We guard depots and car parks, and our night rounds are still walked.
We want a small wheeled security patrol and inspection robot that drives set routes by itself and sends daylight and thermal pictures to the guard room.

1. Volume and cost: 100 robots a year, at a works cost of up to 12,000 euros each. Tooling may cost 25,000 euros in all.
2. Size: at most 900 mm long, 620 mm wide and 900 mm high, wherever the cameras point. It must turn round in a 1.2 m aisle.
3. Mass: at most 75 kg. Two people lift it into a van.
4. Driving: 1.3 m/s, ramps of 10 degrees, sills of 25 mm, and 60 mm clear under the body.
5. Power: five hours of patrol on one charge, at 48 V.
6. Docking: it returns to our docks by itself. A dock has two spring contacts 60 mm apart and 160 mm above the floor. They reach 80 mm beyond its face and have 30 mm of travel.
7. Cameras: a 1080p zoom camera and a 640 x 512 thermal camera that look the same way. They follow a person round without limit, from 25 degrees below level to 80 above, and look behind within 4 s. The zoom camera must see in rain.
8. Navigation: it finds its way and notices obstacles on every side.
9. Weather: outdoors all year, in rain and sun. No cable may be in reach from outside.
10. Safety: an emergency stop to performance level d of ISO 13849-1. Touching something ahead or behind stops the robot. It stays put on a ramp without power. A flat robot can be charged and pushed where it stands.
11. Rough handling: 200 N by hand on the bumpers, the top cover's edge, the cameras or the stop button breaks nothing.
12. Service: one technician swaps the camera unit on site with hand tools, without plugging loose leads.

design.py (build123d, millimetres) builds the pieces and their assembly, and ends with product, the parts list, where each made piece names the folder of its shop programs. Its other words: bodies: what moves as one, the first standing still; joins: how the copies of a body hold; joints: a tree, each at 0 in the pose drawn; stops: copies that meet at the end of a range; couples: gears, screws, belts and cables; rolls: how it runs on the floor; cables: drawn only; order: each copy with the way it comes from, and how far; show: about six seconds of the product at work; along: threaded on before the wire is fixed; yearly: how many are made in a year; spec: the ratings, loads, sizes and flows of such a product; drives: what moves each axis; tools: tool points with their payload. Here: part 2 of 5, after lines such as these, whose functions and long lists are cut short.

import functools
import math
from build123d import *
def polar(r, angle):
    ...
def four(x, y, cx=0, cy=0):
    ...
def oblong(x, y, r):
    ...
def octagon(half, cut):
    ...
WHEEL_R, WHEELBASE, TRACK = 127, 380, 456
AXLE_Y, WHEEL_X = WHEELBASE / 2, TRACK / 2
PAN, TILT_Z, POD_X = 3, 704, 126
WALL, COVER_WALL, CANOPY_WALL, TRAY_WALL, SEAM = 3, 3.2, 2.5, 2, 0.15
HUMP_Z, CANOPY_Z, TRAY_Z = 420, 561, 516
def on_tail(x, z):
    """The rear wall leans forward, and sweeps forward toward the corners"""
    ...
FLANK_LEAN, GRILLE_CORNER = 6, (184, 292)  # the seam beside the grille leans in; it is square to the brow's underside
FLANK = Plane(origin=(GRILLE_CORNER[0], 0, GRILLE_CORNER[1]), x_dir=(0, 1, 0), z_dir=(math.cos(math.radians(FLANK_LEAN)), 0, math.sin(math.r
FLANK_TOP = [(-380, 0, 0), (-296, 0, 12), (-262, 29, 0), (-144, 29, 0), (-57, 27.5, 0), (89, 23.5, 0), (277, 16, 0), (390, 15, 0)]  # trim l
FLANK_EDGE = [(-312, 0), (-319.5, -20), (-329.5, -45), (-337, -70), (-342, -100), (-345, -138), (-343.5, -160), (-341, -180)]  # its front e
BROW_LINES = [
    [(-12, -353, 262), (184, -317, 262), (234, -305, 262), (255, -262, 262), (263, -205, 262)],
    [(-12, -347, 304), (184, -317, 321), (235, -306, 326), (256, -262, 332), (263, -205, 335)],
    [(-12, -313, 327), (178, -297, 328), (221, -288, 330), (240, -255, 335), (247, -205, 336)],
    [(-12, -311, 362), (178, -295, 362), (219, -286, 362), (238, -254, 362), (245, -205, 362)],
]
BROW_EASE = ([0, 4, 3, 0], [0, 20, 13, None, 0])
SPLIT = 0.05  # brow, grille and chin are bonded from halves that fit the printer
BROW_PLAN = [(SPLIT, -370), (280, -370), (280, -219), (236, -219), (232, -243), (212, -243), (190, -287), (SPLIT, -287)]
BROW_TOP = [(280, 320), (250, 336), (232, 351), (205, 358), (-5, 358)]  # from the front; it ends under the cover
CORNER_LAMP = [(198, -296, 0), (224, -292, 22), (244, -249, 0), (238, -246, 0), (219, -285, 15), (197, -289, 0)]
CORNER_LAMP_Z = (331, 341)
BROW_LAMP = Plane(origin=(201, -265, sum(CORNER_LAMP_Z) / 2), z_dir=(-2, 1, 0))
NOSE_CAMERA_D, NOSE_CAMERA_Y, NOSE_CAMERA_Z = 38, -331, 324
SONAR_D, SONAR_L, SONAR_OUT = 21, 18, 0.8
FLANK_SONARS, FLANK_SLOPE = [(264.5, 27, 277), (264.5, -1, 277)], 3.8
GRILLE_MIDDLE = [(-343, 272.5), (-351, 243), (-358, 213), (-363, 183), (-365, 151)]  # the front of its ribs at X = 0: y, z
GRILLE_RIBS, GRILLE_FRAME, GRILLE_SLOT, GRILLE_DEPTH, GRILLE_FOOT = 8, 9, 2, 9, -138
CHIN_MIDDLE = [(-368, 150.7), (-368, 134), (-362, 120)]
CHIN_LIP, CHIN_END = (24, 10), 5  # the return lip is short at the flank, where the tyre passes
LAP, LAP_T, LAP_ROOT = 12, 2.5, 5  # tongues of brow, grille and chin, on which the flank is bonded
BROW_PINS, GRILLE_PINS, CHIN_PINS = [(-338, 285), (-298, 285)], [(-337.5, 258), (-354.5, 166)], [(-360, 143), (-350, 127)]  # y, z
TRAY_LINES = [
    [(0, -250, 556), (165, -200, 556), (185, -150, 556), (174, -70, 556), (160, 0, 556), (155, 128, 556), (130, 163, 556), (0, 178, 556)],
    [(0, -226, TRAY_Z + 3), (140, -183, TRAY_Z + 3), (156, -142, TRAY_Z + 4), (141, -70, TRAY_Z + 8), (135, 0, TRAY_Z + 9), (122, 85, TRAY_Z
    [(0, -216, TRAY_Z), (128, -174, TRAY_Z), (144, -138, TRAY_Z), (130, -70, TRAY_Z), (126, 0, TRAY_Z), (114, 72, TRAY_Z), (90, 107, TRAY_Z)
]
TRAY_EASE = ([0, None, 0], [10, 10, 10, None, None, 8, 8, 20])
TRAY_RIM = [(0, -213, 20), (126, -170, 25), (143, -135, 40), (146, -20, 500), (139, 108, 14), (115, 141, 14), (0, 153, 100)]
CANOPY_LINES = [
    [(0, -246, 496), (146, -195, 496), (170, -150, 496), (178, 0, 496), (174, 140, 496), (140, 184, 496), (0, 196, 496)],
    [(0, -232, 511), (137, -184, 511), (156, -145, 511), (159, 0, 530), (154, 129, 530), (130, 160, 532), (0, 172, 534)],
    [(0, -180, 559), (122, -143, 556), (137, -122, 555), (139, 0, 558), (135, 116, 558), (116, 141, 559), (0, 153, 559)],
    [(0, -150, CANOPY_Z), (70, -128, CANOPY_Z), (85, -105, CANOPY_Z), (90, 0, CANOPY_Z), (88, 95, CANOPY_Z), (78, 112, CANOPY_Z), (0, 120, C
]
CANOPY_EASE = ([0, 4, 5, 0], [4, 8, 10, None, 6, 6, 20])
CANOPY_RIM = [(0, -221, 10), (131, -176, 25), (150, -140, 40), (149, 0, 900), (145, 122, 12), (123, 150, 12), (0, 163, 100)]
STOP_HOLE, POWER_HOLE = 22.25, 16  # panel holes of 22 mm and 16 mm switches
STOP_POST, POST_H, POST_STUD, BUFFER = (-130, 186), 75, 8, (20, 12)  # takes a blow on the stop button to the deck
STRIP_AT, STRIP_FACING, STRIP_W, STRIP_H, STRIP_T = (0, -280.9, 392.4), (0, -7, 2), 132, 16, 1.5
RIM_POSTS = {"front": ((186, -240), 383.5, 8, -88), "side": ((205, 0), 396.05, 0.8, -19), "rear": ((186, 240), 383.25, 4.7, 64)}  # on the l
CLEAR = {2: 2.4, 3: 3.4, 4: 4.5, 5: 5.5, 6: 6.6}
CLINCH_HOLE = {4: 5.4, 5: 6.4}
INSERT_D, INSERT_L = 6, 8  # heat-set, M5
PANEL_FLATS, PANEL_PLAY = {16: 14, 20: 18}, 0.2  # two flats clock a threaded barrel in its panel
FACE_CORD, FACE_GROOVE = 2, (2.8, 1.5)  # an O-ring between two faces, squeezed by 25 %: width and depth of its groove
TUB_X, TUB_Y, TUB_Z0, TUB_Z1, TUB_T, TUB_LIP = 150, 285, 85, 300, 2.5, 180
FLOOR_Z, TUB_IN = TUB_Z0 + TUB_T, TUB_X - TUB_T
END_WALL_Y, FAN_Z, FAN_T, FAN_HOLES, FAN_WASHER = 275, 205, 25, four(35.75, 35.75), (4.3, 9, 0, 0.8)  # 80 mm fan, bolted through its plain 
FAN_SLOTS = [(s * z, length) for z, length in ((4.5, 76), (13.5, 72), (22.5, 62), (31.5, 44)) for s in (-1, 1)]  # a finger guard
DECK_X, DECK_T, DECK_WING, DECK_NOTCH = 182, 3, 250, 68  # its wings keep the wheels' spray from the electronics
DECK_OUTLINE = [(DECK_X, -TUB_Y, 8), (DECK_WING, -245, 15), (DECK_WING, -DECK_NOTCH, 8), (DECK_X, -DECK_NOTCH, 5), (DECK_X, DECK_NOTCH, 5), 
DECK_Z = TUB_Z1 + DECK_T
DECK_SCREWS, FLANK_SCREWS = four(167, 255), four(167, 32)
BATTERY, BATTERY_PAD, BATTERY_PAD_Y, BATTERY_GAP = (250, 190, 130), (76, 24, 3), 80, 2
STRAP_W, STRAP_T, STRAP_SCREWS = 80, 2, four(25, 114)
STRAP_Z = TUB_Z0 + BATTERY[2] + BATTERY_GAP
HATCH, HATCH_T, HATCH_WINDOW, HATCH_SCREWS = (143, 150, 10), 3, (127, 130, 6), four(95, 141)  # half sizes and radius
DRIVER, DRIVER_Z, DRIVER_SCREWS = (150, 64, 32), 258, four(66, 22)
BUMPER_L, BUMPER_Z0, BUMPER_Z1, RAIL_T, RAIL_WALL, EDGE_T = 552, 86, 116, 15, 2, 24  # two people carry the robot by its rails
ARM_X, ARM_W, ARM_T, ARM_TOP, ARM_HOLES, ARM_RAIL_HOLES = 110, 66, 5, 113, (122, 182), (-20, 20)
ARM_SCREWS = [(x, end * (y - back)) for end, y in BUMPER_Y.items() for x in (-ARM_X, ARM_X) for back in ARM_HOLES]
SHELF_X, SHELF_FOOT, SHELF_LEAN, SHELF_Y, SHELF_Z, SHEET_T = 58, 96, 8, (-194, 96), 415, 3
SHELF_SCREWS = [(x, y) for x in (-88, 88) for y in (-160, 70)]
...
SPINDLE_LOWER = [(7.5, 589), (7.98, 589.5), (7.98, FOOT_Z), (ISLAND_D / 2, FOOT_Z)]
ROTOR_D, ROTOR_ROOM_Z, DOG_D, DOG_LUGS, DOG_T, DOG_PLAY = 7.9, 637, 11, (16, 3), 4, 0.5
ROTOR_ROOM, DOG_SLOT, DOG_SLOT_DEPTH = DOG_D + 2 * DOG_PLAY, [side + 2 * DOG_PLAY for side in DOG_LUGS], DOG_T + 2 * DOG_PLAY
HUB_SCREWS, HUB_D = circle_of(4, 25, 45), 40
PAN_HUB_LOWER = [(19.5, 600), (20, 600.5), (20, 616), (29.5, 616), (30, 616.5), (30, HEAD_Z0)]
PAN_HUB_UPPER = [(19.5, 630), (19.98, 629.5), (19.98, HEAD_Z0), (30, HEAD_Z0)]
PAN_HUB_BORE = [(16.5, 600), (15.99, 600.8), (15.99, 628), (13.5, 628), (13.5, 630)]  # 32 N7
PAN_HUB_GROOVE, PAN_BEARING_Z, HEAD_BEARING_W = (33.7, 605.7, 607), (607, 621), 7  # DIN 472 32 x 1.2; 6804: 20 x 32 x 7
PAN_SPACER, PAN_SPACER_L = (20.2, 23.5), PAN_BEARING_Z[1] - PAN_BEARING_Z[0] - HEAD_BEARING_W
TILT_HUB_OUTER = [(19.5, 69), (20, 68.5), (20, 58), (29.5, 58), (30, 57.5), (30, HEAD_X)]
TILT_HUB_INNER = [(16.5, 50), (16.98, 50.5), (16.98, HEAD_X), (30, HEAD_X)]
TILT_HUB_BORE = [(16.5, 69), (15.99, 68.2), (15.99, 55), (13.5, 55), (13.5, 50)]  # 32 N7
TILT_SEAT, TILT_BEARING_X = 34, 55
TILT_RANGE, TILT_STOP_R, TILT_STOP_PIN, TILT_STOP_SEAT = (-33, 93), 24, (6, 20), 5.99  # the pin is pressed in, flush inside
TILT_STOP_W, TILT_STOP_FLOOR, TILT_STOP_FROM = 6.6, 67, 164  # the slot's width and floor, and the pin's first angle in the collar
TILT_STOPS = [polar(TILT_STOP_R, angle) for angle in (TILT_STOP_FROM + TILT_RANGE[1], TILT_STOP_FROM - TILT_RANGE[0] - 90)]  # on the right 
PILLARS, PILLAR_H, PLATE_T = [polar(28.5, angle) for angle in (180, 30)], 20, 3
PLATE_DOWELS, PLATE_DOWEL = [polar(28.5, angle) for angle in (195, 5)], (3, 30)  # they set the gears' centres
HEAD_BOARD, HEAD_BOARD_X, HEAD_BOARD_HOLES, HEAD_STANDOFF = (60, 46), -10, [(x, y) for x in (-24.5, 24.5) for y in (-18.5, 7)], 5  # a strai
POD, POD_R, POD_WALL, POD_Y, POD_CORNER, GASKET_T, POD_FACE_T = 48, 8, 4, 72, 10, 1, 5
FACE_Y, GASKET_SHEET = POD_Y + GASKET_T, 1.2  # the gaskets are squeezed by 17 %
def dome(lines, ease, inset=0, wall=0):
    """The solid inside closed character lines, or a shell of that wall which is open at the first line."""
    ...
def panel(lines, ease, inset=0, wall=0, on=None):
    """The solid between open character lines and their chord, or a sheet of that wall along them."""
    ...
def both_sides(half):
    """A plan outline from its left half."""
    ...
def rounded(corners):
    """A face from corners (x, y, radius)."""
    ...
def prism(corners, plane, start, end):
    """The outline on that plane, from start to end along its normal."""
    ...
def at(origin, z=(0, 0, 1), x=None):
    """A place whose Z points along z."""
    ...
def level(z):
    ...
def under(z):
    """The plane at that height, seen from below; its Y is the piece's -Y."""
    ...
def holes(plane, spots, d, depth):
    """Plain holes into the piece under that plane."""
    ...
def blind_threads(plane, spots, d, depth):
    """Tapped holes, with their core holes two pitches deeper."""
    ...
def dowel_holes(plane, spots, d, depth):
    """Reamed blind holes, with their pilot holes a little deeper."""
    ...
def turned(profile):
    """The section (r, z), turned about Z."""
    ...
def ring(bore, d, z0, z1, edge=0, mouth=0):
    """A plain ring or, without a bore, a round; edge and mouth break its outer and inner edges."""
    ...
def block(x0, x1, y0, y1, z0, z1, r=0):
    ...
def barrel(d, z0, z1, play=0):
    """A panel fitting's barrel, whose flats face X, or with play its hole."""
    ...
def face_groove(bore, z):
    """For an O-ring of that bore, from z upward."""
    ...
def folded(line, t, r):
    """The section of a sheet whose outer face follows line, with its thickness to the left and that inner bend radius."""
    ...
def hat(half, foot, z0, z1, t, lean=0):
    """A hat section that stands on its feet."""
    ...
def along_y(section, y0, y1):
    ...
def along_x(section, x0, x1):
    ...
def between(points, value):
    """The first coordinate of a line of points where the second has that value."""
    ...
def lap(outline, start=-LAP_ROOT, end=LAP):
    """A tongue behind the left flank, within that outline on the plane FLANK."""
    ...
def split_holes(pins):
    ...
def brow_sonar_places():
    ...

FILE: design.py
@functools.cache
def make_left_brow():
    """Half of the band over the grille. Its floor lies on the flank and on the grille."""
    lines = [line + [(205, -205, line[-1][2]), (-12, -205, line[0][2])] for line in BROW_LINES]
    ease = (BROW_EASE[0], BROW_EASE[1] + [0, 0])
    above = lambda lift: prism([(y, v + lift, r) for y, v, r in FLANK_TOP[:3]] + [(-200, FLANK_TOP[2][1] + lift), (-200, 100), (-380, 100)], FLANK, -200, 120)
    with BuildPart() as brow:
        add(panel(lines, ease) & above(SEAM) & prism(BROW_PLAN, Plane.XY, 250, 370) & along_y(BROW_TOP + [(-5, 250), (280, 250)], -370, -200))
        add(panel(lines, ease, inset=WALL) & above(WALL) & along_y(BROW_ROOM, -370, -270), mode=Mode.SUBTRACT)
        add(along_x(BROW_LUG, BROW_SCREW[0] - 12, BROW_SCREW[0] + 12))
        seam = [(-320, 0, 0), *FLANK_TOP[1:3], (-225, FLANK_TOP[2][1], 0)]
        add(lap([(y, v + WALL / 2, r) for y, v, r in seam] + [(y, v - LAP, r) for y, v, r in seam[::-1]], LAP + 1, 120))
        split_holes(BROW_PINS)
        holes(level(DECK_Z + BROW_LUG_T), [BROW_SCREW], CLEAR[5], BROW_LUG_T)
        holes(Plane.XZ.offset(360), [(0, NOSE_CAMERA_Z)], NOSE_CAMERA_D + 0.3, 80)
        for place in brow_sonar_places():
            holes(place.offset(5), [(0, 0)], SONAR_D + 0.2, 5 + SONAR_L + 8)
        add(prism(CORNER_LAMP, Plane.XY, CORNER_LAMP_Z[0], 370), mode=Mode.SUBTRACT)
        holes(BROW_LAMP.offset(1), [(0, 0)], 6.2, 28)
    return brow.part


def make_right_brow():
    return mirror(make_left_brow(), Plane.YZ)


def make_corner_lens():
    with BuildPart() as lens:
        add(prism(CORNER_LAMP, Plane.XY, 0, CORNER_LAMP_Z[1] - CORNER_LAMP_Z[0]))
    return lens.part


@functools.cache
def make_left_grille():
    """Ribs that rise from the middle to a frame beside the flank."""
    top, foot = GRILLE_MIDDLE[0][1], GRILLE_MIDDLE[-1][1]
    side = FLANK.offset(-GRILLE_FRAME / 2)

    def rib(front, a, b, slot):
        a, b = a - slot / 2, b + slot / 2
        m, n = a + (b - a) * 0.3, a + (b - a) * 0.7
        return [(front(a) + 4, a), (front(m), m), (front(n), n), (front(b) + 4, b), (front(b) + GRILLE_DEPTH, b), (front(a) + GRILLE_DEPTH, a)]

    edge = [(y, v) for y, v in FLANK_EDGE if v >= GRILLE_FOOT]
    edge[0] = (edge[0][0], -SEAM)
    with BuildPart() as grille:
        add(prism(edge + [(y + 14, v) for y, v in edge[::-1]], FLANK, -GRILLE_FRAME, -SEAM))
        add(along_x([(y + 4.5, z) for y, z in GRILLE_MIDDLE] + [(y + 14, z) for y, z in GRILLE_MIDDLE[::-1]], SPLIT, 5))
        for k in range(GRILLE_RIBS):
            slots = lambda high, low: (high + (low - high) * k / GRILLE_RIBS + (k == 0) * (GRILLE_SLOT / 2 - 0.1), high + (low - high) * (k + 1) / GRILLE_RIBS - (k == GRILLE_RIBS - 1) * (GRILLE_SLOT / 2 - 0.1), GRILLE_SLOT)
            inner = [(SPLIT, y, z) for y, z in rib(lambda z: between(GRILLE_MIDDLE, z), *slots(top, foot))]
            outer = [side.from_local_coords(p) for p in rib(lambda v: between(FLANK_EDGE, v) + 1, *slots(-SEAM, GRILLE_FOOT))]
            add(Solid.make_loft([Wire.make_polygon(inner), Wire.make_polygon(outer)], ruled=True))
        add(Pos(0, 0, SEAM) * make_left_chin(), mode=Mode.SUBTRACT)
        add(lap([(-380, -2), (-290, -2), (-290, GRILLE_FOOT + 2), (-380, GRILLE_FOOT + 2)]))
        split_holes(GRILLE_PINS)
    return grille.part


def make_right_grille():
    return mirror(make_left_grille(), Plane.YZ)


@functools.cache
def make_left_chin():
    """A channel that is closed at both ends, with a boss for its stay."""

    def section(front, lip, hollow):
        (a, top), (b, mid), (c, low) = front
        return [(a, top), (b, mid), (c, low), (c + lip, low), (c + lip, low + WALL), *[(c + 2, low + WALL), (b + WALL, mid + 1), (a + WALL, top - WALL)] * hollow, (a + 14, top - WALL), (a + 14, top)]

    def body(hollow):
        middle, end = section(CHIN_MIDDLE, CHIN_LIP[0], hollow), section(edge, CHIN_LIP[1], hollow)
        return Solid.make_loft([Wire.make_polygon([(SPLIT, y, z) for y, z in middle]), Wire.make_polygon([FLANK.offset(-SEAM).from_local_coords(p) for p in end])], ruled=True)

    edge, foot = [(FLANK_EDGE[-3][0], GRILLE_FOOT - SEAM), *FLANK_EDGE[-2:]], FLANK_EDGE[-1][1]
    with BuildPart() as chin:
        add(body(False))
        add((body(False) - body(True)) & block(CHIN_END, 300, -400, -300, 100, 170) & prism(oblong(400, 400, 0), FLANK, -300, -CHIN_END), mode=Mode.SUBTRACT)
        add(lap([(-380, GRILLE_FOOT - 2), (-290, GRILLE_FOOT - 2), (-290, foot + 2), (-380, foot + 2)]))
        add(Pos(CHIN_SCREW) * ring(0, 2 * INSERT_D + 2, STAY_Z, STAY_Z + INSERT_L + 5))
        holes(level(STAY_Z + INSERT_L + 2), [CHIN_SCREW], INSERT_D, INSERT_L + 2)
        split_holes(CHIN_PINS)
    return chin.part


def make_right_chin():
    return mirror(make_left_chin(), Plane.YZ)


def make_chin_stay():
    """Angle bar along Y, drilled alike at both ends so that it fits either side"""
    with BuildPart() as stay:
        add(along_y([(0, 0), (STAY, 0), (STAY, STAY_T), (STAY_T, STAY_T), (STAY_T, STAY), (0, STAY)], -STAY_L / 2, STAY_L / 2))
        holes(level(STAY_T), [(STAY_GAUGE, s * STAY_HOLES[1]) for s in (-1, 1)], CLEAR[5], STAY_T)
        holes(Plane.YZ.offset(STAY_T), [(s * y, STAY_GAUGE) for s in (-1, 1) for y in STAY_HOLES], CLEAR[5], STAY_T)
    return stay.part


def flank_end(side):
    """The inside of a flank's rear wall."""
    a, b, c = (Vector(side * x, y, z) for x, y, z in (on_tail(200, SEAM_Z), on_tail(210, SEAM_Z), on_tail(200, SEAM_Z + 10)))
    return Plane(origin=a, z_dir=(c - a).cross(b - a) * side).offset(-WALL - 0.05)


def seam_plane(side):
    """The inside of the tail where it meets that of a flank; X runs along the seam, and Y toward the flank."""
    seam = TAIL.offset(-TAIL_T).intersect(flank_end(side))
    down = seam.direction * -math.copysign(1, seam.direction.Z)
    return Plane(origin=level(SEAM_Z).intersect(seam), x_dir=down * -side, z_dir=TAIL.z_dir)


def make_seam_strap():
    """Laps the seam between tail and flank"""
    with BuildPart() as strap:
        add(along_x(folded([polar(SEAM_LEG, -TAIL.z_dir.get_angle(flank_end(1).z_dir)), (0, 0), (-SEAM_LEG, 0)], SEAM_T, SEAM_T), -SEAM_L / 2, SEAM_L / 2))
        holes(Plane.XY, SEAM_SCREWS, CLINCH_HOLE[4], SEAM_T)
    return strap.part


def make_tail():
    """The rear panel"""
    top = DECK_Z + TAIL_T
    foot_y = TAIL_Y + (top - TAIL_Z0) * math.tan(math.radians(TAIL_LEAN))
    half = lambda z: GRILLE_CORNER[0] + (GRILLE_CORNER[1] - z) * math.tan(math.radians(FLANK_LEAN)) - SEAM
    low, high = half(TAIL_Z0 + 8), half(top)
    with BuildPart() as tail:
        add(along_x(folded([(foot_y - 20, TAIL_Z0), (foot_y, TAIL_Z0), (TAIL_Y, top), (TAIL_SCREWS[0][1] - 10, top)], TAIL_T, TAIL_T), -low, low))
        add(prism(both_sides([(high, 20), (high, 0), (low, (TAIL_Z0 + 8 - top) / math.cos(math.radians(TAIL_LEAN))), (low, -240)]), TAIL, -80, 5), mode=Mode.INTERSECT)
        add([block(a, b, 250, 300, 295, 310) for a, b in ((-200, -DECK_SCREWS[-1][0] + 12), (DECK_SCREWS[-1][0] - 12, 200), (-100, 100))], mode=Mode.SUBTRACT)
        holes(level(top), TAIL_SCREWS, CLEAR[5], TAIL_T)
        holes(TAIL, TAIL_SONARS, SONAR_D + 0.1, TAIL_T)
        holes(TAIL, [(x, CHARGE_AT) for x in (-CHARGE_SCREW_X, CHARGE_SCREW_X)], CLEAR[4], TAIL_T)
        for side in (-1, 1):
            holes(seam_plane(side).offset(TAIL_T), SEAM_SCREWS, CLEAR[4], TAIL_T)
        holes(TAIL, [RESET_AT], POWER_HOLE + PANEL_PLAY, TAIL_T)
        add([TAIL.location * Pos(p) * barrel(d, -TAIL_T, 0, PANEL_PLAY) for p, d in ((RELEASE_AT, POWER_HOLE), (SERVICE_AT, SERVICE_D))], mode=Mode.SUBTRACT)
        add(TAIL.location * Pos(BREAKER_AT) * block(*LOCK_SLOT, -TAIL_T, 0, 5), mode=Mode.SUBTRACT)
        holes(TAIL, [(BREAKER_AT[0] + x, BREAKER_AT[1] + y) for x, y in BREAKER_SCREWS + HINGE_SCREWS], CLEAR[3], TAIL_T)
        with BuildSketch(TAIL):
            with Locations(BREAKER_AT):
                RectangleRounded(*BREAKER_WINDOW, 2)
            with Locations((0, CHARGE_AT)):
                RectangleRounded(*CHARGE_WINDOW, 6)
        extrude(amount=-TAIL_T, mode=Mode.SUBTRACT)
    return tail.part


def make_charge_block():
    """Insulates the docking contacts"""
    with BuildPart() as plate:
        with BuildSketch():
            RectangleRounded(*CHARGE_BLOCK[:2], 5)
        extrude(amount=-CHARGE_BLOCK[2])
        holes(Plane.XY, [(-CHARGE_X, 0), (CHARGE_X, 0)], CLEAR[6], CHARGE_BLOCK[2])
        holes(Plane.XY, [(-CHARGE_SCREW_X, 0), (CHARGE_SCREW_X, 0)], CLEAR[4], CHARGE_BLOCK[2])
    return plate.part


def make_charge_contact():
    with BuildPart() as contact:
        add(turned([(0, CONTACT[0][1]), *CONTACT, (0, CONTACT[-1][1])]))
    return contact.part


def make_terminal_cover():
    """Shuts in each docking contact's nuts and lug; the leads leave downward"""
    (x, y, z), (wide, deep) = TERMINAL_COVER, TERMINAL_NOTCH
    half = y / 2 - TERMINAL_WALL
    with BuildPart() as cover:
        with BuildSketch():
            RectangleRounded(x, y, 4)
        extrude(amount=-z)
        for s in (-1, 1):
            add(block(*sorted((s * TERMINAL_WALL, s * TERMINAL_ROOM)), -half, half, TERMINAL_WALL - z, 0, 2), mode=Mode.SUBTRACT)
            add(Pos(s * CHARGE_X, 0) * block(-wide / 2, wide / 2, -y / 2, 0, -deep, 0), mode=Mode.SUBTRACT)
            holes(Plane.XY, [(s * CHARGE_SCREW_X, 0)], TERMINAL_INSERT[0], TERMINAL_INSERT[1] + 2)
    return cover.part


def hinge_hole(d):
    holes(Plane.YZ.offset(FLAP_X), [HINGE_AT], d, 2 * FLAP_X)


def make_breaker_flap():
    """A hood over the rocker, hinged at its top"""
    (low, top), (y, z), r = FLAP_Y, HINGE_AT, HINGE_EAR
    with BuildPart() as flap:
        add(prism([(-FLAP_X, low, FLAP_R), (FLAP_X, low, FLAP_R), (FLAP_X, top), (-FLAP_X, top)], Plane.XY, 0, FLAP_H))
        fillet(flap.faces().sort_by(Axis.Z)[-1].edges().sort_by(Axis.Y)[:-1], FLAP_WALL)
        add(block(FLAP_WALL - FLAP_X, FLAP_X - FLAP_WALL, low + FLAP_WALL, top - FLAP_WALL, 0, FLAP_H - FLAP_WALL, FLAP_R - FLAP_WALL), mode=Mode.SUBTRACT)
        for s in (-1, 1):
            with BuildSketch(Plane.YZ.offset(s * (HINGE_X + HINGE_PLAY))):
                with Locations(HINGE_AT):
                    Circle(r)
                    Rectangle(y - top, 2 * r, align=(Align.MAX, Align.CENTER))
            extrude(amount=s * (HINGE_PIN[1] / 2 - HINGE_X - HINGE_PLAY))
        hinge_hole(HINGE_PIN[0] + HINGE_PLAY)
        add(Pos(0, LOCK_Y) * barrel(LOCK_D, 0, FLAP_H, 2 * PANEL_PLAY), mode=Mode.SUBTRACT)
    return flap.part


def make_hinge_block():
    """Screwed on from inside the tail"""
    with BuildPart() as hinge:
        add(block(-HINGE_X, HINGE_X, *HINGE_Y, 0, HINGE_H))
        hinge_hole(HINGE_PIN[0])
        blind_threads(under(0), [(x, -y) for x, y in HINGE_SCREWS], 3, HINGE_TAP)
    return hinge.part


def make_strip_lens():
    with BuildPart() as lens:
        with BuildSketch():
            RectangleRounded(STRIP_W, STRIP_H, 1)
        extrude(amount=STRIP_T)
    return lens.part


def make_neck():
    """Hides the mast."""
    lidar = Pos(0, LIDAR_Y)
    outline = rounded(both_sides(NECK)[1:])
    with BuildPart() as neck:
        extrude(level(HUMP_Z) * outline, amount=TRAY_Z - HUMP_Z)
        room = offset(outline, -WALL, mode=Mode.PRIVATE).face() - lidar * Face(Wire.make_circle(LIDAR_D / 2 + 1 + WALL))
        extrude(level(HUMP_Z) * room, amount=TRAY_Z - HUMP_Z, mode=Mode.SUBTRACT)
        for x, y in NECK_SCREWS:
            add(block(*sorted((x - math.copysign(8, x), x + math.copysign(28, x))), y - 8, y + 8, HUMP_Z, HUMP_Z + NECK_LUG) & Solid.extrude(level(HUMP_Z) * outline, (0, 0, 10)))
        holes(level(HUMP_Z + NECK_LUG), NECK_SCREWS, SLEEVE_HOLE, NECK_LUG)
        add(lidar * ring(0, LIDAR_D + 2, HUMP_Z, TRAY_Z), mode=Mode.SUBTRACT)
    return neck.part


def lidar_trim(section, bore, z, toward, spot):
    """A ring round the lidar, which ends on the neck. From its edge at z, cheeks rise toward the window's middle."""
    y, r = NECK[0][1], WINDOW_END_R
    corner = along_x([(y - r, z), (y, z), (y, z + toward * (r - 2)), (y - r, z + toward * (r - 2))], -70, 70) - Solid.make_cylinder(r, 140, Plane((-70, y - r - 1, z + toward * (r + 1)), z_dir=(1, 0, 0)))
    add(Pos(0, LIDAR_Y) * turned(section))
    add(corner.moved(Pos(0, 0, -toward)) & Pos(0, LIDAR_Y) * ring(bore, bore + 4, HUMP_Z, TRAY_Z))
    add(block(-70, 70, y, 0, HUMP_Z, TRAY_Z), mode=Mode.SUBTRACT)
    add([Pos(0, LIDAR_Y) * Rot(0, 0, angle) * at((spot[0], 0, spot[1]), (1, 0, 0)) * ring(0, TRIM_SPOT_D, 0, WALL) for angle in TRIM_SPOT_ANGLES], mode=Mode.SUBTRACT)


def make_lidar_collar():
    with BuildPart() as collar:
        lidar_trim(COLLAR, 2 * COLLAR[-1][0], COLLAR[-1][1], 1, COLLAR_SPOT)
    return collar.part


def make_lidar_cap():
    with BuildPart() as cap:
        lidar_trim(CAP, 2 * CAP[3][0], CAP[3][1], -1, CAP_SPOT)
    return cap.part


@functools.cache
def make_canopy():
    with BuildPart() as canopy:
        add(dome(CANOPY_LINES, CANOPY_EASE, wall=CANOPY_WALL))
        add(prism(both_sides(CANOPY_RIM), Plane.XY, 480, 600), mode=Mode.INTERSECT)
        add(prism(oblong(*CANOPY_OPENING), Plane.XY, 550, 570), mode=Mode.SUBTRACT)
        holes(level(CANOPY_Z), [(0, DISC_Y)], DISC_HOLE, 5)
    return canopy.part


def make_tray():
    """Closes the canopy from below."""
    with BuildPart() as tray:
        add(dome(TRAY_LINES, TRAY_EASE, wall=TRAY_WALL))
        add(prism(both_sides(TRAY_RIM), Plane.XY, 480, 600), mode=Mode.INTERSECT)
        add(prism(oblong(*TRAY_OPENING), Plane.XY, 510, 525), mode=Mode.SUBTRACT)
        holes(level(TRAY_Z + 5), NECK_SCREWS, SLEEVE_HOLE, 10)  # the driver's way to the neck's screws
    return tray.part


def make_centre_panel():
    """Lies on the canopy and seats the pedestal and the blanking plug."""
    with BuildPart() as centre:
        add(dome(CANOPY_LINES, CANOPY_EASE, inset=-PANEL_T, wall=PANEL_T - SEAM))
        add(prism([(0, CANOPY_RIM[0][1] - 1, 10), (PANEL_X, -202), (PANEL_X, -SEAM), (-PANEL_X, -SEAM), (-PANEL_X, -202)], Plane.XY, PANEL_NOSE_Z, 600), mode=Mode.INTERSECT)
        add(prism(oblong(*CANOPY_OPENING), Plane.XY, 550, 570), mode=Mode.SUBTRACT)
        holes(level(PANEL_Z), [(0, DISC_Y)], 12.2, 5)
    return centre.part


def make_rear_panel():
    """Continues the centre panel; the pedestal hides their joint."""
    with BuildPart() as rear:
        add(block(-PANEL_X, PANEL_X, 0, PANEL_Y, CANOPY_Z, PANEL_Z, 1))
        add(prism(oblong(*CANOPY_OPENING), Plane.XY, 550, 570), mode=Mode.SUBTRACT)
    return rear.part

# ================================================================ chassis
def make_tub():
    section = folded([(-TUB_LIP, TUB_Z1 - TUB_T), (-TUB_X, TUB_Z1 - TUB_T), (-TUB_X, TUB_Z0), (TUB_X, TUB_Z0), (TUB_X, TUB_Z1 - TUB_T), (TUB_LIP, TUB_Z1 - TUB_T)], TUB_T, TUB_T)
    side = Plane.YZ.offset(TUB_X)
    with BuildPart() as tub:
        add(along_y(section, -TUB_Y, TUB_Y))
        for y in (-AXLE_Y, AXLE_Y):
            holes(side, [(y, WHEEL_R)], DRIVE_PILOT + 0.4, 2 * TUB_X)
            holes(side, [(y + a, WHEEL_R + b) for a, b in DRIVE_SCREWS], CLEAR[5], 2 * TUB_X)
        holes(side, [(y, DRIVER_Z + z) for y, z in DRIVER_SCREWS], CLEAR[4], 2 * TUB_X)
        holes(side, STAY_SCREWS, CLINCH_HOLE[5], 2 * TUB_X)
        holes(level(TUB_Z1), DECK_SCREWS + FLANK_SCREWS, CLINCH_HOLE[5], TUB_T)
        holes(level(FLOOR_Z), HATCH_SCREWS + ARM_SCREWS, CLINCH_HOLE[5], TUB_T)
        add(prism(oblong(*HATCH_WINDOW), Plane.XY, TUB_Z0, FLOOR_Z), mode=Mode.SUBTRACT)
    return tub.part


def make_battery_hatch():
    """Carries the battery, which comes out downward with it."""
    with BuildPart() as hatch:
        add(prism(oblong(*HATCH), Plane.XY, TUB_Z0 - HATCH_T, TUB_Z0))
        holes(level(TUB_Z0), HATCH_SCREWS, CLEAR[5], HATCH_T)
        holes(level(TUB_Z0), STRAP_SCREWS, CLINCH_HOLE[5], HATCH_T)
    return hatch.part


def make_battery_pad():
    return make_plain(*BATTERY_PAD)


def make_end_wall():
    with BuildPart() as wall:
        add(prism([(-TUB_IN, FLOOR_Z, TUB_T), (TUB_IN, FLOOR_Z, TUB_T), (TUB_IN, TUB_Z1 - 6), (-TUB_IN, TUB_Z1 - 6)], Plane.XY, 0, TUB_T))
        with BuildSketch():
            for z, length in FAN_SLOTS:
                with Locations((0, FAN_Z + z)):
                    SlotOverall(length, 6)
        extrude(amount=TUB_T, mode=Mode.SUBTRACT)
        holes(level(TUB_T), [(x, FAN_Z + z) for x, z in FAN_HOLES], CLEAR[4], TUB_T)
        holes(level(TUB_T), [(0, WALL_WAY_Z)], WAY_D, TUB_T)
    return wall.part


def unit_screws(unit):
    (x, y), _, (a, b) = unit
    return sorted(set(four(a, b, x, y)))


BROW_SCREWS = [(-BROW_SCREW[0], BROW_SCREW[1]), BROW_SCREW]
DECK_CLINCH = SHELF_SCREWS + BROW_SCREWS + TAIL_SCREWS + [STOP_POST]
POST_SCREWS = {name: [(s * x, y) for s in (-1, 1)] for name, ((x, y), *_) in RIM_POSTS.items()}
UNIT_SCREWS = [p for unit in DECK_UNITS for p in unit_screws(unit)]
BOARD_TAPS = [(POWER_BOARD_AT[0] + x, POWER_BOARD_AT[1] + y) for x, y in POWER_BOARD_HOLES]


def make_deck():
    with BuildPart() as deck:
        add(prism(both_sides(DECK_OUTLINE), Plane.XY, TUB_Z1, DECK_Z))
        for spots, d in ((DECK_SCREWS + FLANK_SCREWS + POST_SCREWS["front"] + POST_SCREWS["rear"], CLEAR[5]), (DECK_CLINCH, CLINCH_HOLE[5]), (UNIT_SCREWS, CLINCH_HOLE[4]), (BOARD_TAPS, 3), (DECK_WAYS, WAY_D)):
            holes(level(DECK_Z), spots, d, DECK_T)
    return deck.part


def make_battery_strap():
    with BuildPart() as strap:
        add(along_x(hat(BATTERY[1] / 2 + 5, STRAP_SCREWS[-1][1] + 12, TUB_Z0, STRAP_Z + STRAP_T, STRAP_T), -STRAP_W / 2, STRAP_W / 2))
        holes(level(TUB_Z0 + STRAP_T), STRAP_SCREWS, CLEAR[5], STRAP_T)
    return strap.part


def make_shelf():
    """Carries lidar, mast and top cover."""
    with BuildPart() as shelf:
        add(along_y(hat(SHELF_X, SHELF_FOOT, DECK_Z, SHELF_Z, SHEET_T, SHELF_LEAN), *SHELF_Y))
        holes(level(DECK_Z + SHEET_T), SHELF_SCREWS, CLEAR[5], SHEET_T)
        holes(level(SHELF_Z), MAST_SCREWS, CLINCH_HOLE[5], SHEET_T)
        holes(level(SHELF_Z), NECK_SCREWS, CLINCH_HOLE[4], SHEET_T)
        holes(level(SHELF_Z), [(x, LIDAR_Y + y) for x, y in LIDAR_SCREWS], CLEAR[4], SHEET_T)
        holes(level(SHELF_Z), [(0, 0), (0, LIDAR_Y)], CABLE_WAY, SHEET_T)
        for s in (-1, 1):
            out, up = polar(1, SHELF_LEAN)
            holes(Plane(origin=(s * SHELF_X, 0, SHELF_Z), x_dir=(0, 1, 0), z_dir=(s * out, 0, up)), [(y, -s * 66) for y in (-110, -20)], 50, SHEET_T)
    return shelf.part


def make_cover_pad():
    """Foam between the shelf and the top cover."""
    with BuildPart() as pad:
        with BuildSketch():
            RectangleRounded(16, 16, 2)
            Circle(SLEEVE_HOLE / 2, mode=Mode.SUBTRACT)
        extrude(amount=PAD_T)
    return pad.part


def make_lidar_seal():
    """Foam that closes the top cover's opening round the lidar."""
    return make_ring(*LIDAR_SEAL, 0, PAD_T)


def make_canopy_plate():
    """Lies between mast and pedestal, and carries the canopy."""
    with BuildPart() as plate:
        add(prism(oblong(*CARRIER), Plane.XY, MAST_Z, SPIGOT_Z))
        for spots, d in ((PEDESTAL_SCREWS, CLEAR[5]), ([(0, 0)], CABLE_WAY), ([(0, DISC_Y)], WAY_D)):
            holes(level(SPIGOT_Z), spots, d, SHEET_T)
    return plate.part


def make_mast():
    """One of two cheeks, which the pedestal ties together. Each bears on a flat of the head's socket."""
    section = folded([(MAST_FOOT, SHELF_Z + SHEET_T), (MAST_X, SHELF_Z + SHEET_T), (MAST_X, MAST_Z), (4, MAST_Z)], SHEET_T, SHEET_T)
    with BuildPart() as mast:
        add(along_y(section, -MAST_Y, MAST_Y))
        holes(level(SHELF_Z + SHEET_T), MAST_SCREWS, CLEAR[5], SHEET_T)
        holes(level(MAST_Z), PEDESTAL_SCREWS, CLINCH_HOLE[5], SHEET_T)
        add(barrel(HEAD_SOCKET_D, MAST_Z - SHEET_T, MAST_Z, PANEL_PLAY), mode=Mode.SUBTRACT)
    return mast.part


def bracket_face():
    """The plane of the flank bracket's leg, which leans with the flank; its origin is at the bend."""
    x, _, z = FLANK_SONARS[0]
    top, lean = DECK_Z + BRACKET_T, math.radians(FLANK_SLOPE)
    return Plane(origin=(x - WALL - TAPE_T + (top - z) * math.tan(lean), 0, top), x_dir=(0, 1, 0), z_dir=(math.cos(lean), 0, -math.sin(lean)))


def make_flank_bracket():
    face, drop = bracket_face(), BRACKET_FOOT - DECK_Z
    corner, foot = face.origin, face.from_local_coords((0, drop))
    with BuildPart() as bracket:
        add(along_y(folded([(foot.X, foot.Z), (corner.X, corner.Z), (BRACKET_SCREWS[0][0] - 12, corner.Z)], BRACKET_T, BRACKET_T), -BRACKET_W / 2, BRACKET_W / 2))
        add(prism(both_sides([(BRACKET_W / 2, 20), (BRACKET_W / 2, -45), (TAPE[0] / 2 + 3, drop)]), face, -130, 5), mode=Mode.INTERSECT)
        holes(level(corner.Z), BRACKET_SCREWS + POST_SCREWS["side"][1:], CLEAR[5], BRACKET_T)
        holes(level(corner.Z), [(BRACKET_WAY[0], s * BRACKET_WAY[1]) for s in SIDES], WAY_D, BRACKET_T)
        with BuildSketch(face):
            with Locations((0, FLANK_SONARS[0][2] - corner.Z)):
                SlotOverall(82, 26)
        extrude(amount=-BRACKET_T, mode=Mode.SUBTRACT)
    return bracket.part


def make_lead_guard():
    """Open toward the bracket's leg"""
    (near, far), (low, top), t = GUARD_X, GUARD_Z, GUARD_WALL
    with BuildPart() as guard:
        add(block(near, far, -GUARD_Y, GUARD_Y, low, top))
        add(block(near + t, far + 1, t - GUARD_Y, GUARD_Y - t, low + t, top + 1), mode=Mode.SUBTRACT)
        add([block(*lug, DECK_Z - GUARD_LUG_T, DECK_Z) for lug in GUARD_LUGS])
        holes(level(low + t), POST_SCREWS["side"][1:], GUARD_WAY, t)
    return guard.part


def make_bumper_arm():
    """Its upright lies on y = 0, and its foot points to +Y."""
    with BuildPart() as arm:
        add(along_x(folded([(0, ARM_TOP), (0, TUB_Z0 - ARM_T), (ARM_HOLES[1] + 14, TUB_Z0 - ARM_T)], ARM_T, 1.5 * ARM_T), -ARM_W / 2, ARM_W / 2))
        holes(level(TUB_Z0), [(0, y) for y in ARM_HOLES], CLEAR[5], ARM_T)
        holes(Plane.XZ, [(x, RAIL_SCREW_Z) for x in ARM_RAIL_HOLES], 5, ARM_T)
    return arm.part


RAIL_SCREW_Z = BUMPER_Z1 - 11
RAIL_SCREWS = [(a + x, RAIL_SCREW_Z) for a in (-ARM_X, ARM_X) for x in ARM_RAIL_HOLES]
RAIL_WAY, RAIL_WAY_D, RAIL_ACCESS = (60, BUMPER_Z0 + 11), 8, 10.5


def make_bumper_rail():
    """Box tube; its screws go in through the front wall, under the edge."""
    with BuildPart() as rail:
        add(block(-BUMPER_L / 2, BUMPER_L / 2, -RAIL_T, 0, BUMPER_Z0, BUMPER_Z1))
        add(block(-BUMPER_L / 2, BUMPER_L / 2, RAIL_WALL - RAIL_T, -RAIL_WALL, BUMPER_Z0 + RAIL_WALL, BUMPER_Z1 - RAIL_WALL), mode=Mode.SUBTRACT)
        holes(Plane.XZ.offset(RAIL_T), RAIL_SCREWS + [RAIL_WAY], RAIL_ACCESS, RAIL_WALL)
        holes(Plane.XZ.offset(RAIL_WALL), RAIL_SCREWS, CLEAR[5], RAIL_WALL)
        holes(Plane.XZ.offset(RAIL_WALL), [RAIL_WAY], RAIL_WAY_D, RAIL_WALL)
    return rail.part


def make_safety_edge():
    front = -RAIL_T - EDGE_T
    with BuildPart() as edge:
        add(along_x([(-RAIL_T, BUMPER_Z0), (-RAIL_T, BUMPER_Z1), (-RAIL_T - 6, BUMPER_Z1), (-RAIL_T - 7, BUMPER_Z1 - 1.5), (front, BUMPER_Z1 - 3, 8), (front, BUMPER_Z0 + 3, 8), (-RAIL_T - 7, BUMPER_Z0 + 1.5), (-RAIL_T - 6, BUMPER_Z0)], -BUMPER_L / 2, BUMPER_L / 2))
        add(along_x([(-RAIL_T - 8, BUMPER_Z0 + 6, 2), (-RAIL_T - 8, BUMPER_Z1 - 6, 2), (front + 4, BUMPER_Z1 - 7, 5), (front + 4, BUMPER_Z0 + 7, 5)], -BUMPER_L / 2, BUMPER_L / 2), mode=Mode.SUBTRACT)
    return edge.part


# ================================================================ wheel drive
def groove(d, z0, z1, other):
    return ring(min(d, other), max(d, other), z0, z1)


def make_bearing_housing():
    with BuildPart() as housing:
        add(turned(HOUSING_OUTSIDE + HOUSING_SEAL[:-1] + HOUSING_BORE[::-1]))
        add(groove(*HOUSING_GROOVE, 40), mode=Mode.SUBTRACT)
        holes(level(158), DRIVE_SCREWS, CLEAR[5], 8)
    return housing.part


def key_face(key, height):
    """The outline of a key on its seat, which faces +X."""
    width, length, middle, floor = key
    return Plane(origin=(floor + height, 0, middle), x_dir=(0, 0, 1), z_dir=(1, 0, 0)) * SlotOverall(length, width, mode=Mode.PRIVATE).face()


def make_axle():
    seats = [key_face(key, 0) for key in (DRIVE_KEY, HUB_KEY)]
    with BuildPart() as axle:
        add(turned([(0, AXLE_INNER[0][1]), *AXLE_INNER, *AXLE_OUTER[-2::-1], (0, AXLE_OUTER[0][1])]))
        add(groove(*AXLE_GROOVE, 22), mode=Mode.SUBTRACT)
        for seat in seats:
            extrude(seat, amount=5, mode=Mode.SUBTRACT)
        blind_threads(level(AXLE_OUTER[0][1]), [(0, 0)], 6, AXLE_TAP)
    return axle.part


def make_key(key):
    seat = key_face((key[0] - 0.02, key[1] - 0.1, *key[2:]), 0)
    with BuildPart() as bar:
        extrude(seat, amount=key[0])
    return bar.part


def make_ring(bore, d, z0, z1, edge=0, mouth=0):
    with BuildPart() as part:
        add(ring(bore, d, z0, z1, edge, mouth))
    return part.part


def make_axle_spacer():
    return make_ring(*SPACER, 0, SPACER_L, SPACER_EDGE, SPACER_EDGE)


def make_end_washer():
    return make_ring(*END_WASHER[:2], 0, END_WASHER[2])


def make_circlip(bore, d, t, taper=0):
    """A shaft's ring is widest at its back."""
    with BuildPart() as clip:
        add(Pos(-taper, 0) * ring(0, d, -t, 0))
        add([ring(0, bore, -t, 0), block(0, d, -d / 12, d / 12, -t, 0)], mode=Mode.SUBTRACT)
    return clip.part


def make_reducer_case():
    """Right-angle planetary reducer with a hollow output; the motor stands on its +X side."""
    neck = Plane(origin=(0, 0, MOTOR_AT), x_dir=(0, 0, 1), z_dir=(1, 0, 0))
    with BuildPart() as case:
        add([block(-30, 30, -30, 30, TUB_IN - 10, TUB_IN, 3), ring(0, DRIVE_PILOT - 0.04, TUB_IN, TUB_IN + 6, 0.5), ring(0, 59, MOTOR_AT + 30, TUB_IN - 10), block(-30, 30, -30, 30, MOTOR_AT - 30, MOTOR_AT + 30, 6)])
        add([neck * ring(0, 56, 30, MOTOR_FACE - 10), neck * block(-30, 30, -30, 30, MOTOR_FACE - 10, MOTOR_FACE, 3)])
        add([ring(0, 30.1, 100, 160), ring(0, 44.1, 99.95, 112.05), ring(0, 20.1, 57.95, 100), neck * ring(0, 24.1, 9, MOTOR_FACE), neck * ring(0, 32.1, 15.95, 22.05), neck * ring(0, DRIVE_PILOT, MOTOR_FACE - 3.5, MOTOR_FACE)], mode=Mode.SUBTRACT)
        holes(level(TUB_IN), DRIVE_SCREWS, 5, 10)
        holes(neck.offset(MOTOR_FACE), DRIVE_SCREWS, 5, 10)
    return case.part


def make_reducer_output():
    with BuildPart() as output:
        add([ring(0, 30, 112, 153), ring(0, 44, 100, 112), ring(0, 20, 58, 100)])
        add([ring(0, 18, 116, 153), block(0, 11.8, -DRIVE_KEY[0] / 2, DRIVE_KEY[0] / 2, 120, 153)], mode=Mode.SUBTRACT)
    return output.part


def make_reducer_input():
    """Takes the motor's keyed shaft; z from the motor's face."""
    with BuildPart() as hub:
        add([ring(0, 24, -39, -5), ring(0, 32, -34, -28)])
        add([ring(0, 14.02, -31, -5), block(0, 9.3, -MOTOR_KEY[0] / 2, MOTOR_KEY[0] / 2, -30, -5)], mode=Mode.SUBTRACT)
    return hub.part


def make_servo_stator():
    """Winding, brake and encoder in one case; its sockets face +X."""
    with BuildPart() as motor:
        add([block(-30, 30, -30, 30, 0, 7, 3), ring(0, DRIVE_PILOT - 0.04, -3, 0), ring(0, 59, 7, 66), ring(0, 57, 66, 68), ring(0, 59, 68, 96), ring(0, 54, 96, MOTOR_L, 2)])
        add([block(25, 40, -9, 9, 70, 86, 2), block(23, 38, -7, 7, 99, 111, 2)])
        add([ring(0, 14.1, -3, 12), ring(0, 30.1, 11.95, 60.05), ring(0, 10.1, 60, 105)], mode=Mode.SUBTRACT)
        holes(level(7), DRIVE_SCREWS, CLEAR[5], 7)
    return motor.part


def make_servo_rotor():
    seat = key_face(MOTOR_KEY, 0)
    with BuildPart() as rotor:
        add([ring(0, 14, -30, 12), ring(0, 30, 12, 60), ring(0, 10, 60, 104)])
        extrude(seat, amount=5, mode=Mode.SUBTRACT)
    return rotor.part


# ================================================================ wheel
def rim_dish():
    outside = folded([p[:2] for p in RIM_INSIDE[::-1]], RIM_T, 0)[len(RIM_INSIDE) :]
    add(turned(RIM_INSIDE + [(*p[:2], r) for p, r in zip(outside[::-1], (0, RIM_INSIDE[2][2] - RIM_T, RIM_INSIDE[1][2] + RIM_T, 0))]))
    holes(level(RIM_T), RIM_SCREWS, CLEAR[5], RIM_T)


def make_rim_half():
    with BuildPart() as rim:
        rim_dish()
        holes(Plane.YZ.offset(SEAT_R + 1), [(0, VALVE_Z)], VALVE_HOLE, 8)
    return rim.part


def make_inner_rim_half():
    with BuildPart() as rim:
        rim_dish()
    return rim.part


def make_wheel_hub():
    with BuildPart() as hub:
        add(turned(HUB_OUTER + HUB_INNER[-2::-1] + HUB_BORE[::-1]))
        add(block(0, HUB_KEYWAY, -HUB_KEY[0] / 2, HUB_KEY[0] / 2, HUB_INNER[0][1], HUB_BORE[2][1]), mode=Mode.SUBTRACT)
        holes(level(HUB_OUTER[5][1]), RIM_SCREWS, CLEAR[5], 10)
    return hub.part


def whole(half):
    """A wheel's section from its outer half."""
    return half + [(r, -z, e) for r, z, e in half[::-1]]


def make_tyre():
    with BuildPart() as tyre:
        add(turned(whole(TYRE) + whole(TYRE_INSIDE)[::-1]))
        add([ring(2 * WHEEL_R - 7, 2 * WHEEL_R + 2, z - 1.2, z + 1.2) for z in (-7, 7)], mode=Mode.SUBTRACT)
        sipe = lambda s: along_y([(WHEEL_R - 3, s * 11), (WHEEL_R + 2, s * 11), (WHEEL_R + 2, s * 33), (WHEEL_R - 12, s * 33), (WHEEL_R - 6.5, s * 25)], -1, 1)
        add([Rot(0, 0, 360 / TYRE_SIPES * (k + (s > 0) / 2)) * sipe(s) for k in range(TYRE_SIPES) for s in (-1, 1)], mode=Mode.SUBTRACT)
    return tyre.part


def make_inner_tube():
    section = rounded(whole([(TUBE_R, TYRE[0][1], 0)] + TYRE_INSIDE))
    wall = Plane.XZ * (section - offset(section, -TUBE_WALL, mode=Mode.PRIVATE)).face()
    with BuildPart() as tube:
        revolve(wall, Axis.Z)
        holes(Plane.YZ.offset(TUBE_R + 3), [(0, VALVE_Z)], VALVE_BORE, 4)
    return tube.part


VALVE_END = Plane(origin=Vector(VALVE_PIVOT) + Vector(0, 0, -VALVE_BEND).rotate(Axis.Y, VALVE_ANGLE), z_dir=Vector(-1, 0, 0).rotate(Axis.Y, VALVE_ANGLE))


def make_valve():
    """The inner tube's bent stem, on its base."""
    root = Plane((VALVE_PIVOT[0], 0, VALVE_Z), z_dir=(1, 0, 0))
    stem = root * Face(Wire.make_circle(VALVE_D / 2), [Wire.make_circle(VALVE_BORE / 2)])
    with BuildPart() as valve:
        add([ring(2 * SEAT_R, 2 * TUBE_R, 0, 30) & root * ring(0, VALVE_BASE, 0, 3), root * ring(0, VALVE_D, 0, 1.5)])
        holes(root.offset(3), [(0, 0)], VALVE_BORE, 3)
        revolve(stem, Axis(VALVE_PIVOT, (0, 1, 0)), VALVE_ANGLE)
        add(VALVE_END * ring(VALVE_BORE, VALVE_D, 0, VALVE_TIP))
    return valve.part


def make_valve_cap():
    with BuildPart() as cap:
        add(VALVE_END.offset(VALVE_TIP) * (ring(0, 9.5, -7, 4, 1) - ring(0, VALVE_D, -7, 0)))
    return cap.part


# ================================================================ head
def make_pedestal():
    with BuildPart() as pedestal:
        add(prism(octagon(PEDESTAL, PEDESTAL_CUT), Plane.XY, PANEL_Z, PEDESTAL_Z))
        chamfer(pedestal.faces().sort_by(Axis.Z)[-1].edges(), 1)
        add(prism(oblong(*SPIGOT, SPIGOT_R), Plane.XY, SPIGOT_Z, PANEL_Z))
        holes(level(PEDESTAL_Z), [(0, 0)], PEDESTAL_BORE, PEDESTAL_Z - SPIGOT_Z)
        holes(level(PEDESTAL_Z), PEDESTAL_SCREWS, CLEAR[5], PEDESTAL_Z - SPIGOT_Z)
        holes(level(PEDESTAL_Z), PEDESTAL_SCREWS, 10, PEDESTAL_Z - PEDESTAL_SEAT)
        blind_threads(level(PEDESTAL_Z), FOOT_SCREWS, 6, FOOT_TAP)
        dowel_holes(level(PEDESTAL_Z), FOOT_DOWELS, FOOT_DOWEL[0], FOOT_DOWEL[1] - FOOT_DOWEL_OUT)
        add(face_groove(FOOT_SEAL, PEDESTAL_Z - FACE_GROOVE[1]), mode=Mode.SUBTRACT)
    return pedestal.part


def make_foot():
    with BuildPart() as foot:
        add(prism(FOOT_OUTLINE, Plane.XY, PEDESTAL_Z, FOOT_Z))
        add(prism(oblong(FOOT_NECK, FOOT_NECK, FOOT_NECK_R), Plane.XY, FOOT_Z, FOOT_TOP))
        fillet(foot.faces().filter_by(Plane.XY).sort_by(Axis.Z)[1].inner_wires()[0].edges(), FOOT_BLEND)
        holes(level(FOOT_TOP), FOOT_SCREWS, FOOT_SPOT, FOOT_TOP - FOOT_Z)
        holes(level(FOOT_TOP), [(0, 0)], FOOT_RECESS, FOOT_TOP - FOOT_Z)
        add(ring(ISLAND_D, FOOT_RECESS, GUTTER_Z, FOOT_Z), mode=Mode.SUBTRACT)
        for spots, d in (([(0, 0)], SPINDLE_PILOT), (SPINDLE_SCREWS, CLEAR[4]), (FOOT_SCREWS, CLEAR[6])):
            holes(level(FOOT_Z), spots, d, FOOT_Z - PEDESTAL_Z)
        with BuildSketch(Plane.XZ.offset(-FOOT)):
            with Locations((0, DRAIN_Z)):
                SlotOverall(*DRAIN)
        extrude(amount=FOOT - DRAIN_Y, mode=Mode.SUBTRACT)
        dowel_holes(under(PEDESTAL_Z), FOOT_DOWELS, FOOT_DOWEL_HOLE, FOOT_DOWEL_OUT + 1)
        mouth = FOOT_DOWEL_HOLE / 2 + FOOT_DOWEL_MOUTH
        add([Pos(x, y, PEDESTAL_Z) * turned([(0, 0), (mouth, 0), (0, mouth)]) for x, y in FOOT_DOWELS], mode=Mode.SUBTRACT)
    return foot.part


def make_head_plug():
    """Keyed, on a square flange that the spindle's screws hold."""
    flange = PEDESTAL_Z - PLUG_FLANGE_T
    with BuildPart() as plug:
        add([prism(oblong(*PLUG_FLANGE), Plane.XY, flange, PEDESTAL_Z), ring(0, PLUG_D, PLUG_Z, PEDESTAL_Z, 1), block(0, PLUG_D / 2 + 1, -PLUG_KEY / 2, PLUG_KEY / 2, PLUG_Z + 2, flange)])
        holes(level(PEDESTAL_Z), SPINDLE_SCREWS, CLEAR[4], PLUG_FLANGE_T)
    return plug.part


def make_head_socket():
    (low, top), (flare, lead), half = HEAD_SOCKET_Z, KEYWAY_MOUTH, PLUG_KEY / 2 + 0.2
    keyway = along_x(both_sides([(half, PLUG_Z), (half, top - lead), (half + flare, top)]), 0, PLUG_D / 2 + 1.3)
    with BuildPart() as socket:
        add([barrel(HEAD_SOCKET_D, low, MAST_Z), ring(0, HEAD_SOCKET_D + 6, MAST_Z, MAST_Z + 2), ring(0, HEAD_SOCKET_D + 1, MAST_Z + 2, top)])
        add([ring(0, PLUG_D + 0.2, PLUG_Z - 0.5, top), turned([(0, top - 9), (9, top), (0, top)]), keyway], mode=Mode.SUBTRACT)
    return socket.part


def make_spindle():
    top, low = SPINDLE_UPPER[0][1], SPINDLE_LOWER[0][1]
    bore = [(SPINDLE_BORE / 2, low), (SPINDLE_BORE / 2, ROTOR_ROOM_Z - 0.3 * (ROTOR_ROOM - SPINDLE_BORE)), (ROTOR_ROOM / 2, ROTOR_ROOM_Z), (ROTOR_ROOM / 2, top)]
    with BuildPart() as spindle:
        add(turned([*SPINDLE_UPPER, *SPINDLE_LOWER[-2::-1], *bore]))
        add([block(SPINDLE_FLAT[0], 12, -8, 8, *SPINDLE_FLAT[1:]), groove(*SPINDLE_GROOVE, 22), face_groove(SPINDLE_SEAL, FOOT_Z)], mode=Mode.SUBTRACT)
        holes(level(SPINDLE_FLANGE_Z), SPINDLE_SCREWS, 4, SPINDLE_FLANGE_Z - FOOT_Z)
        with BuildSketch(level(top)):
            SlotOverall(*DOG_SLOT, rotation=90)
        extrude(amount=-DOG_SLOT_DEPTH, mode=Mode.SUBTRACT)
    return spindle.part


def make_rotor_dog():
    """Bonded on the slip ring's rotor, and lifts out with it through the motor plate."""
    with BuildPart() as dog:
        with BuildSketch():
            Circle(DOG_D / 2)
            SlotOverall(*DOG_LUGS, rotation=90)
            Circle(ROTOR_D / 2 + 0.1, mode=Mode.SUBTRACT)
        extrude(amount=DOG_T)
    return dog.part


def make_pan_hub():
    with BuildPart() as hub:
        add(turned(PAN_HUB_LOWER + PAN_HUB_UPPER[-2::-1] + PAN_HUB_BORE[::-1]))
        add(groove(*PAN_HUB_GROOVE, 30), mode=Mode.SUBTRACT)
        holes(level(HEAD_Z0), HUB_SCREWS, 4, 6)
    return hub.part


def make_pan_spacer():
    return make_ring(*PAN_SPACER, 0, PAN_SPACER_L, SPACER_EDGE, SPACER_EDGE)


FLOOR_OUTLINE = oblong(HEAD_X, HEAD_Y, 2)
FLOOR_HOLES = [(HUB_SCREWS, CLEAR[4]), (FRAME_SCREWS + CHEEK_SCREWS, CLEAR[3])]


def make_head_floor():
    thick = HEAD_FLOOR_Z - HEAD_Z0
    with BuildPart() as floor:
        add(prism(FLOOR_OUTLINE, Plane.XY, HEAD_Z0, HEAD_FLOOR_Z))
        add(along_y(both_sides([(HEAD_X - FLOOR_CHAMFER, HEAD_Z0), (HEAD_X + thick - FLOOR_CHAMFER, HEAD_FLOOR_Z)]), -HEAD_Y, HEAD_Y), mode=Mode.INTERSECT)
        for spots, d in FLOOR_HOLES + [([(0, 0)], HUB_D), (PILLARS, 3), (PLATE_DOWELS, PLATE_DOWEL[0]), (FRAME_DOWELS, FRAME_DOWEL[0])]:
            holes(level(HEAD_FLOOR_Z), spots, d, thick)
        holes(under(HEAD_Z0), FRAME_SCREWS, *FLOOR_SINK)
        holes(under(HEAD_Z0), CHEEK_SCREWS, *CHEEK_SINK)
    return floor.part


FRAME_OUTLINE = [(-HEAD_X, HEAD_FLOOR_Z), (HEAD_X, HEAD_FLOOR_Z), (HEAD_X, HEAD_Z1, 3), (-HEAD_X, HEAD_Z1, 3)]
FRAME_ARCH = [(-FRAME_IN, HEAD_FLOOR_Z - 30, 0), (FRAME_IN, HEAD_FLOOR_Z - 30, 0), (FRAME_IN, ROOF_Z, 6.5), (-FRAME_IN, ROOF_Z, 6.5)]
HEAD_BOARD_TAPS = [(HEAD_BOARD_X + x, -y) for x, y in HEAD_BOARD_HOLES]
TILT_HUB_TAPS = [(y, TILT_Z + z) for y, z in HUB_SCREWS]
TILT_STOP_HOLES = {s: (y, TILT_Z + s * z) for s, (y, z) in zip((-1, 1), TILT_STOPS)}
TILT_PILLAR_TAPS, TILT_DOWELS = ([(-y, TILT_Z + z) for z, y in points] for points in (PILLARS, PLATE_DOWELS))
FRAME_DOWEL_IN = 6

def make_head_frame():
    """An arch that carries the tilt bearings."""
    side = Plane.YZ.offset(HEAD_X)
    with BuildPart() as frame:
        add(along_y(FRAME_OUTLINE, -FRAME_Y, FRAME_Y))
        add(along_y(FRAME_ARCH, -FRAME_Y, FRAME_Y), mode=Mode.SUBTRACT)
        holes(side, [(0, TILT_Z)], TILT_SEAT, 2 * HEAD_X)
        holes(side, TILT_HUB_TAPS, 3, 2 * HEAD_X)
        holes(side, TILT_PILLAR_TAPS, 3, 2 * FRAME_T)
        holes(Plane.YZ, TILT_PILLAR_TAPS, ACCESS_PLUG[0], HEAD_X)  # the driver's way to the tilt motor's plate, tapped for plugs
        holes(side, TILT_DOWELS, PLATE_DOWEL[0], 2 * FRAME_T)
        holes(side, [TILT_STOP_HOLES[1]], TILT_STOP_SEAT, FRAME_T)
        holes(Plane.YZ.offset(-FRAME_IN), [TILT_STOP_HOLES[-1]], TILT_STOP_SEAT, FRAME_T)
        holes(Plane.XZ.offset(FRAME_Y), TIE_SCREWS, CLEAR[3], 2 * FRAME_Y)
        dowel_holes(under(HEAD_FLOOR_Z), FRAME_DOWELS[:1], FRAME_DOWEL[0], FRAME_DOWEL_IN + 1)
        with BuildSketch(level(HEAD_FLOOR_Z)):
            with Locations(FRAME_DOWELS[1]):
                SlotOverall(*FRAME_SLOT)
        extrude(amount=FRAME_DOWEL_IN + 1, mode=Mode.SUBTRACT)
        blind_threads(under(ROOF_Z), [(x, -y) for x, y in HEAD_BOARD_TAPS], 3, BOARD_TAP)
        blind_threads(under(HEAD_FLOOR_Z), FRAME_SCREWS, 3, HEAD_TAP)
        for face in (Plane.XZ.offset(FRAME_Y), Plane(origin=(0, FRAME_Y, 0), x_dir=(-1, 0, 0), z_dir=(0, 1, 0))):
            blind_threads(face, COVER_SCREWS, 3, HEAD_TAP)
    return frame.part


HEAD_COVER_Y = FRAME_Y + GASKET_T
HEAD_COVER_SIDE = [(-HEAD_COVER_Y, HEAD_FLOOR_Z), (-HEAD_Y, HEAD_FLOOR_Z), (-HEAD_Y, HEAD_CREASE), (-HEAD_COVER_Y - HEAD_COVER_LAND, HEAD_Z1), (-HEAD_COVER_Y, HEAD_Z1)]
HEAD_COVER_STEPS = [(HEAD_CREASE, HEAD_Y - HEAD_COVER_WALL), (706, 42), (716, 38.5), (722, 35)]  # the pocket's floors: up to z, at y; 2 mm over the pan motor
COVER_SEAT_Y = FRAME_Y + 4


def head_cover_pocket(top):
    return [(-FRAME_IN, HEAD_FLOOR_Z - 20, 0), (FRAME_IN, HEAD_FLOOR_Z - 20, 0), (FRAME_IN, top, 6.5), (-FRAME_IN, top, 6.5)]


def head_cover(screws):
    """Faces -Y; those screws pass through it."""
    add(along_x(HEAD_COVER_SIDE, -HEAD_COVER_X, HEAD_COVER_X))
    for top, y in HEAD_COVER_STEPS:
        add(along_y(head_cover_pocket(top), -y, -FRAME_Y), mode=Mode.SUBTRACT)
    holes(Plane.XZ.offset(HEAD_Y), screws, 6, HEAD_Y - COVER_SEAT_Y)
    holes(Plane.XZ.offset(HEAD_Y), screws, CLEAR[3], HEAD_Y - FRAME_Y)
    blind_threads(under(HEAD_FLOOR_Z), [p for p in CHEEK_SCREWS if p[1] > 0], 3, HEAD_TAP)


def make_head_cover():
    with BuildPart() as cover:
        head_cover(COVER_SCREWS)
        blind_threads(Plane(origin=(0, -HEAD_COVER_Y, 0), x_dir=(-1, 0, 0), z_dir=(0, 1, 0)), TIE_SCREWS, 3, HEAD_TAP)
    return cover.part


def make_rear_head_cover():
    with BuildPart() as cover:
        head_cover(COVER_SCREWS + TIE_SCREWS)
        holes(Plane.XZ.offset(HEAD_Y), [(0, BREATHER_Z)], BREATHER_D, HEAD_COVER_WALL)
    return cover.part


def make_head_gasket():
    """Between the frame and a cover; its Y is the head's Z."""
    with BuildPart() as gasket:
        add(block(-HEAD_COVER_X, HEAD_COVER_X, HEAD_FLOOR_Z, HEAD_Z1, 0, GASKET_SHEET, 1))
        add(prism(FRAME_ARCH, Plane.XY, 0, GASKET_SHEET), mode=Mode.SUBTRACT)
        holes(level(GASKET_SHEET), COVER_SCREWS + TIE_SCREWS, CLEAR[3], GASKET_SHEET)
    return gasket.part


def make_tilt_hub():
    with BuildPart() as hub:
        add(turned(TILT_HUB_OUTER + TILT_HUB_INNER[-2::-1] + TILT_HUB_BORE[::-1]))
        holes(level(TILT_HUB_OUTER[2][1]), HUB_SCREWS, CLEAR[3], 4)
        holes(level(TILT_HUB_OUTER[2][1]), TILT_STOPS, TILT_STOP_W, 4)
    return hub.part
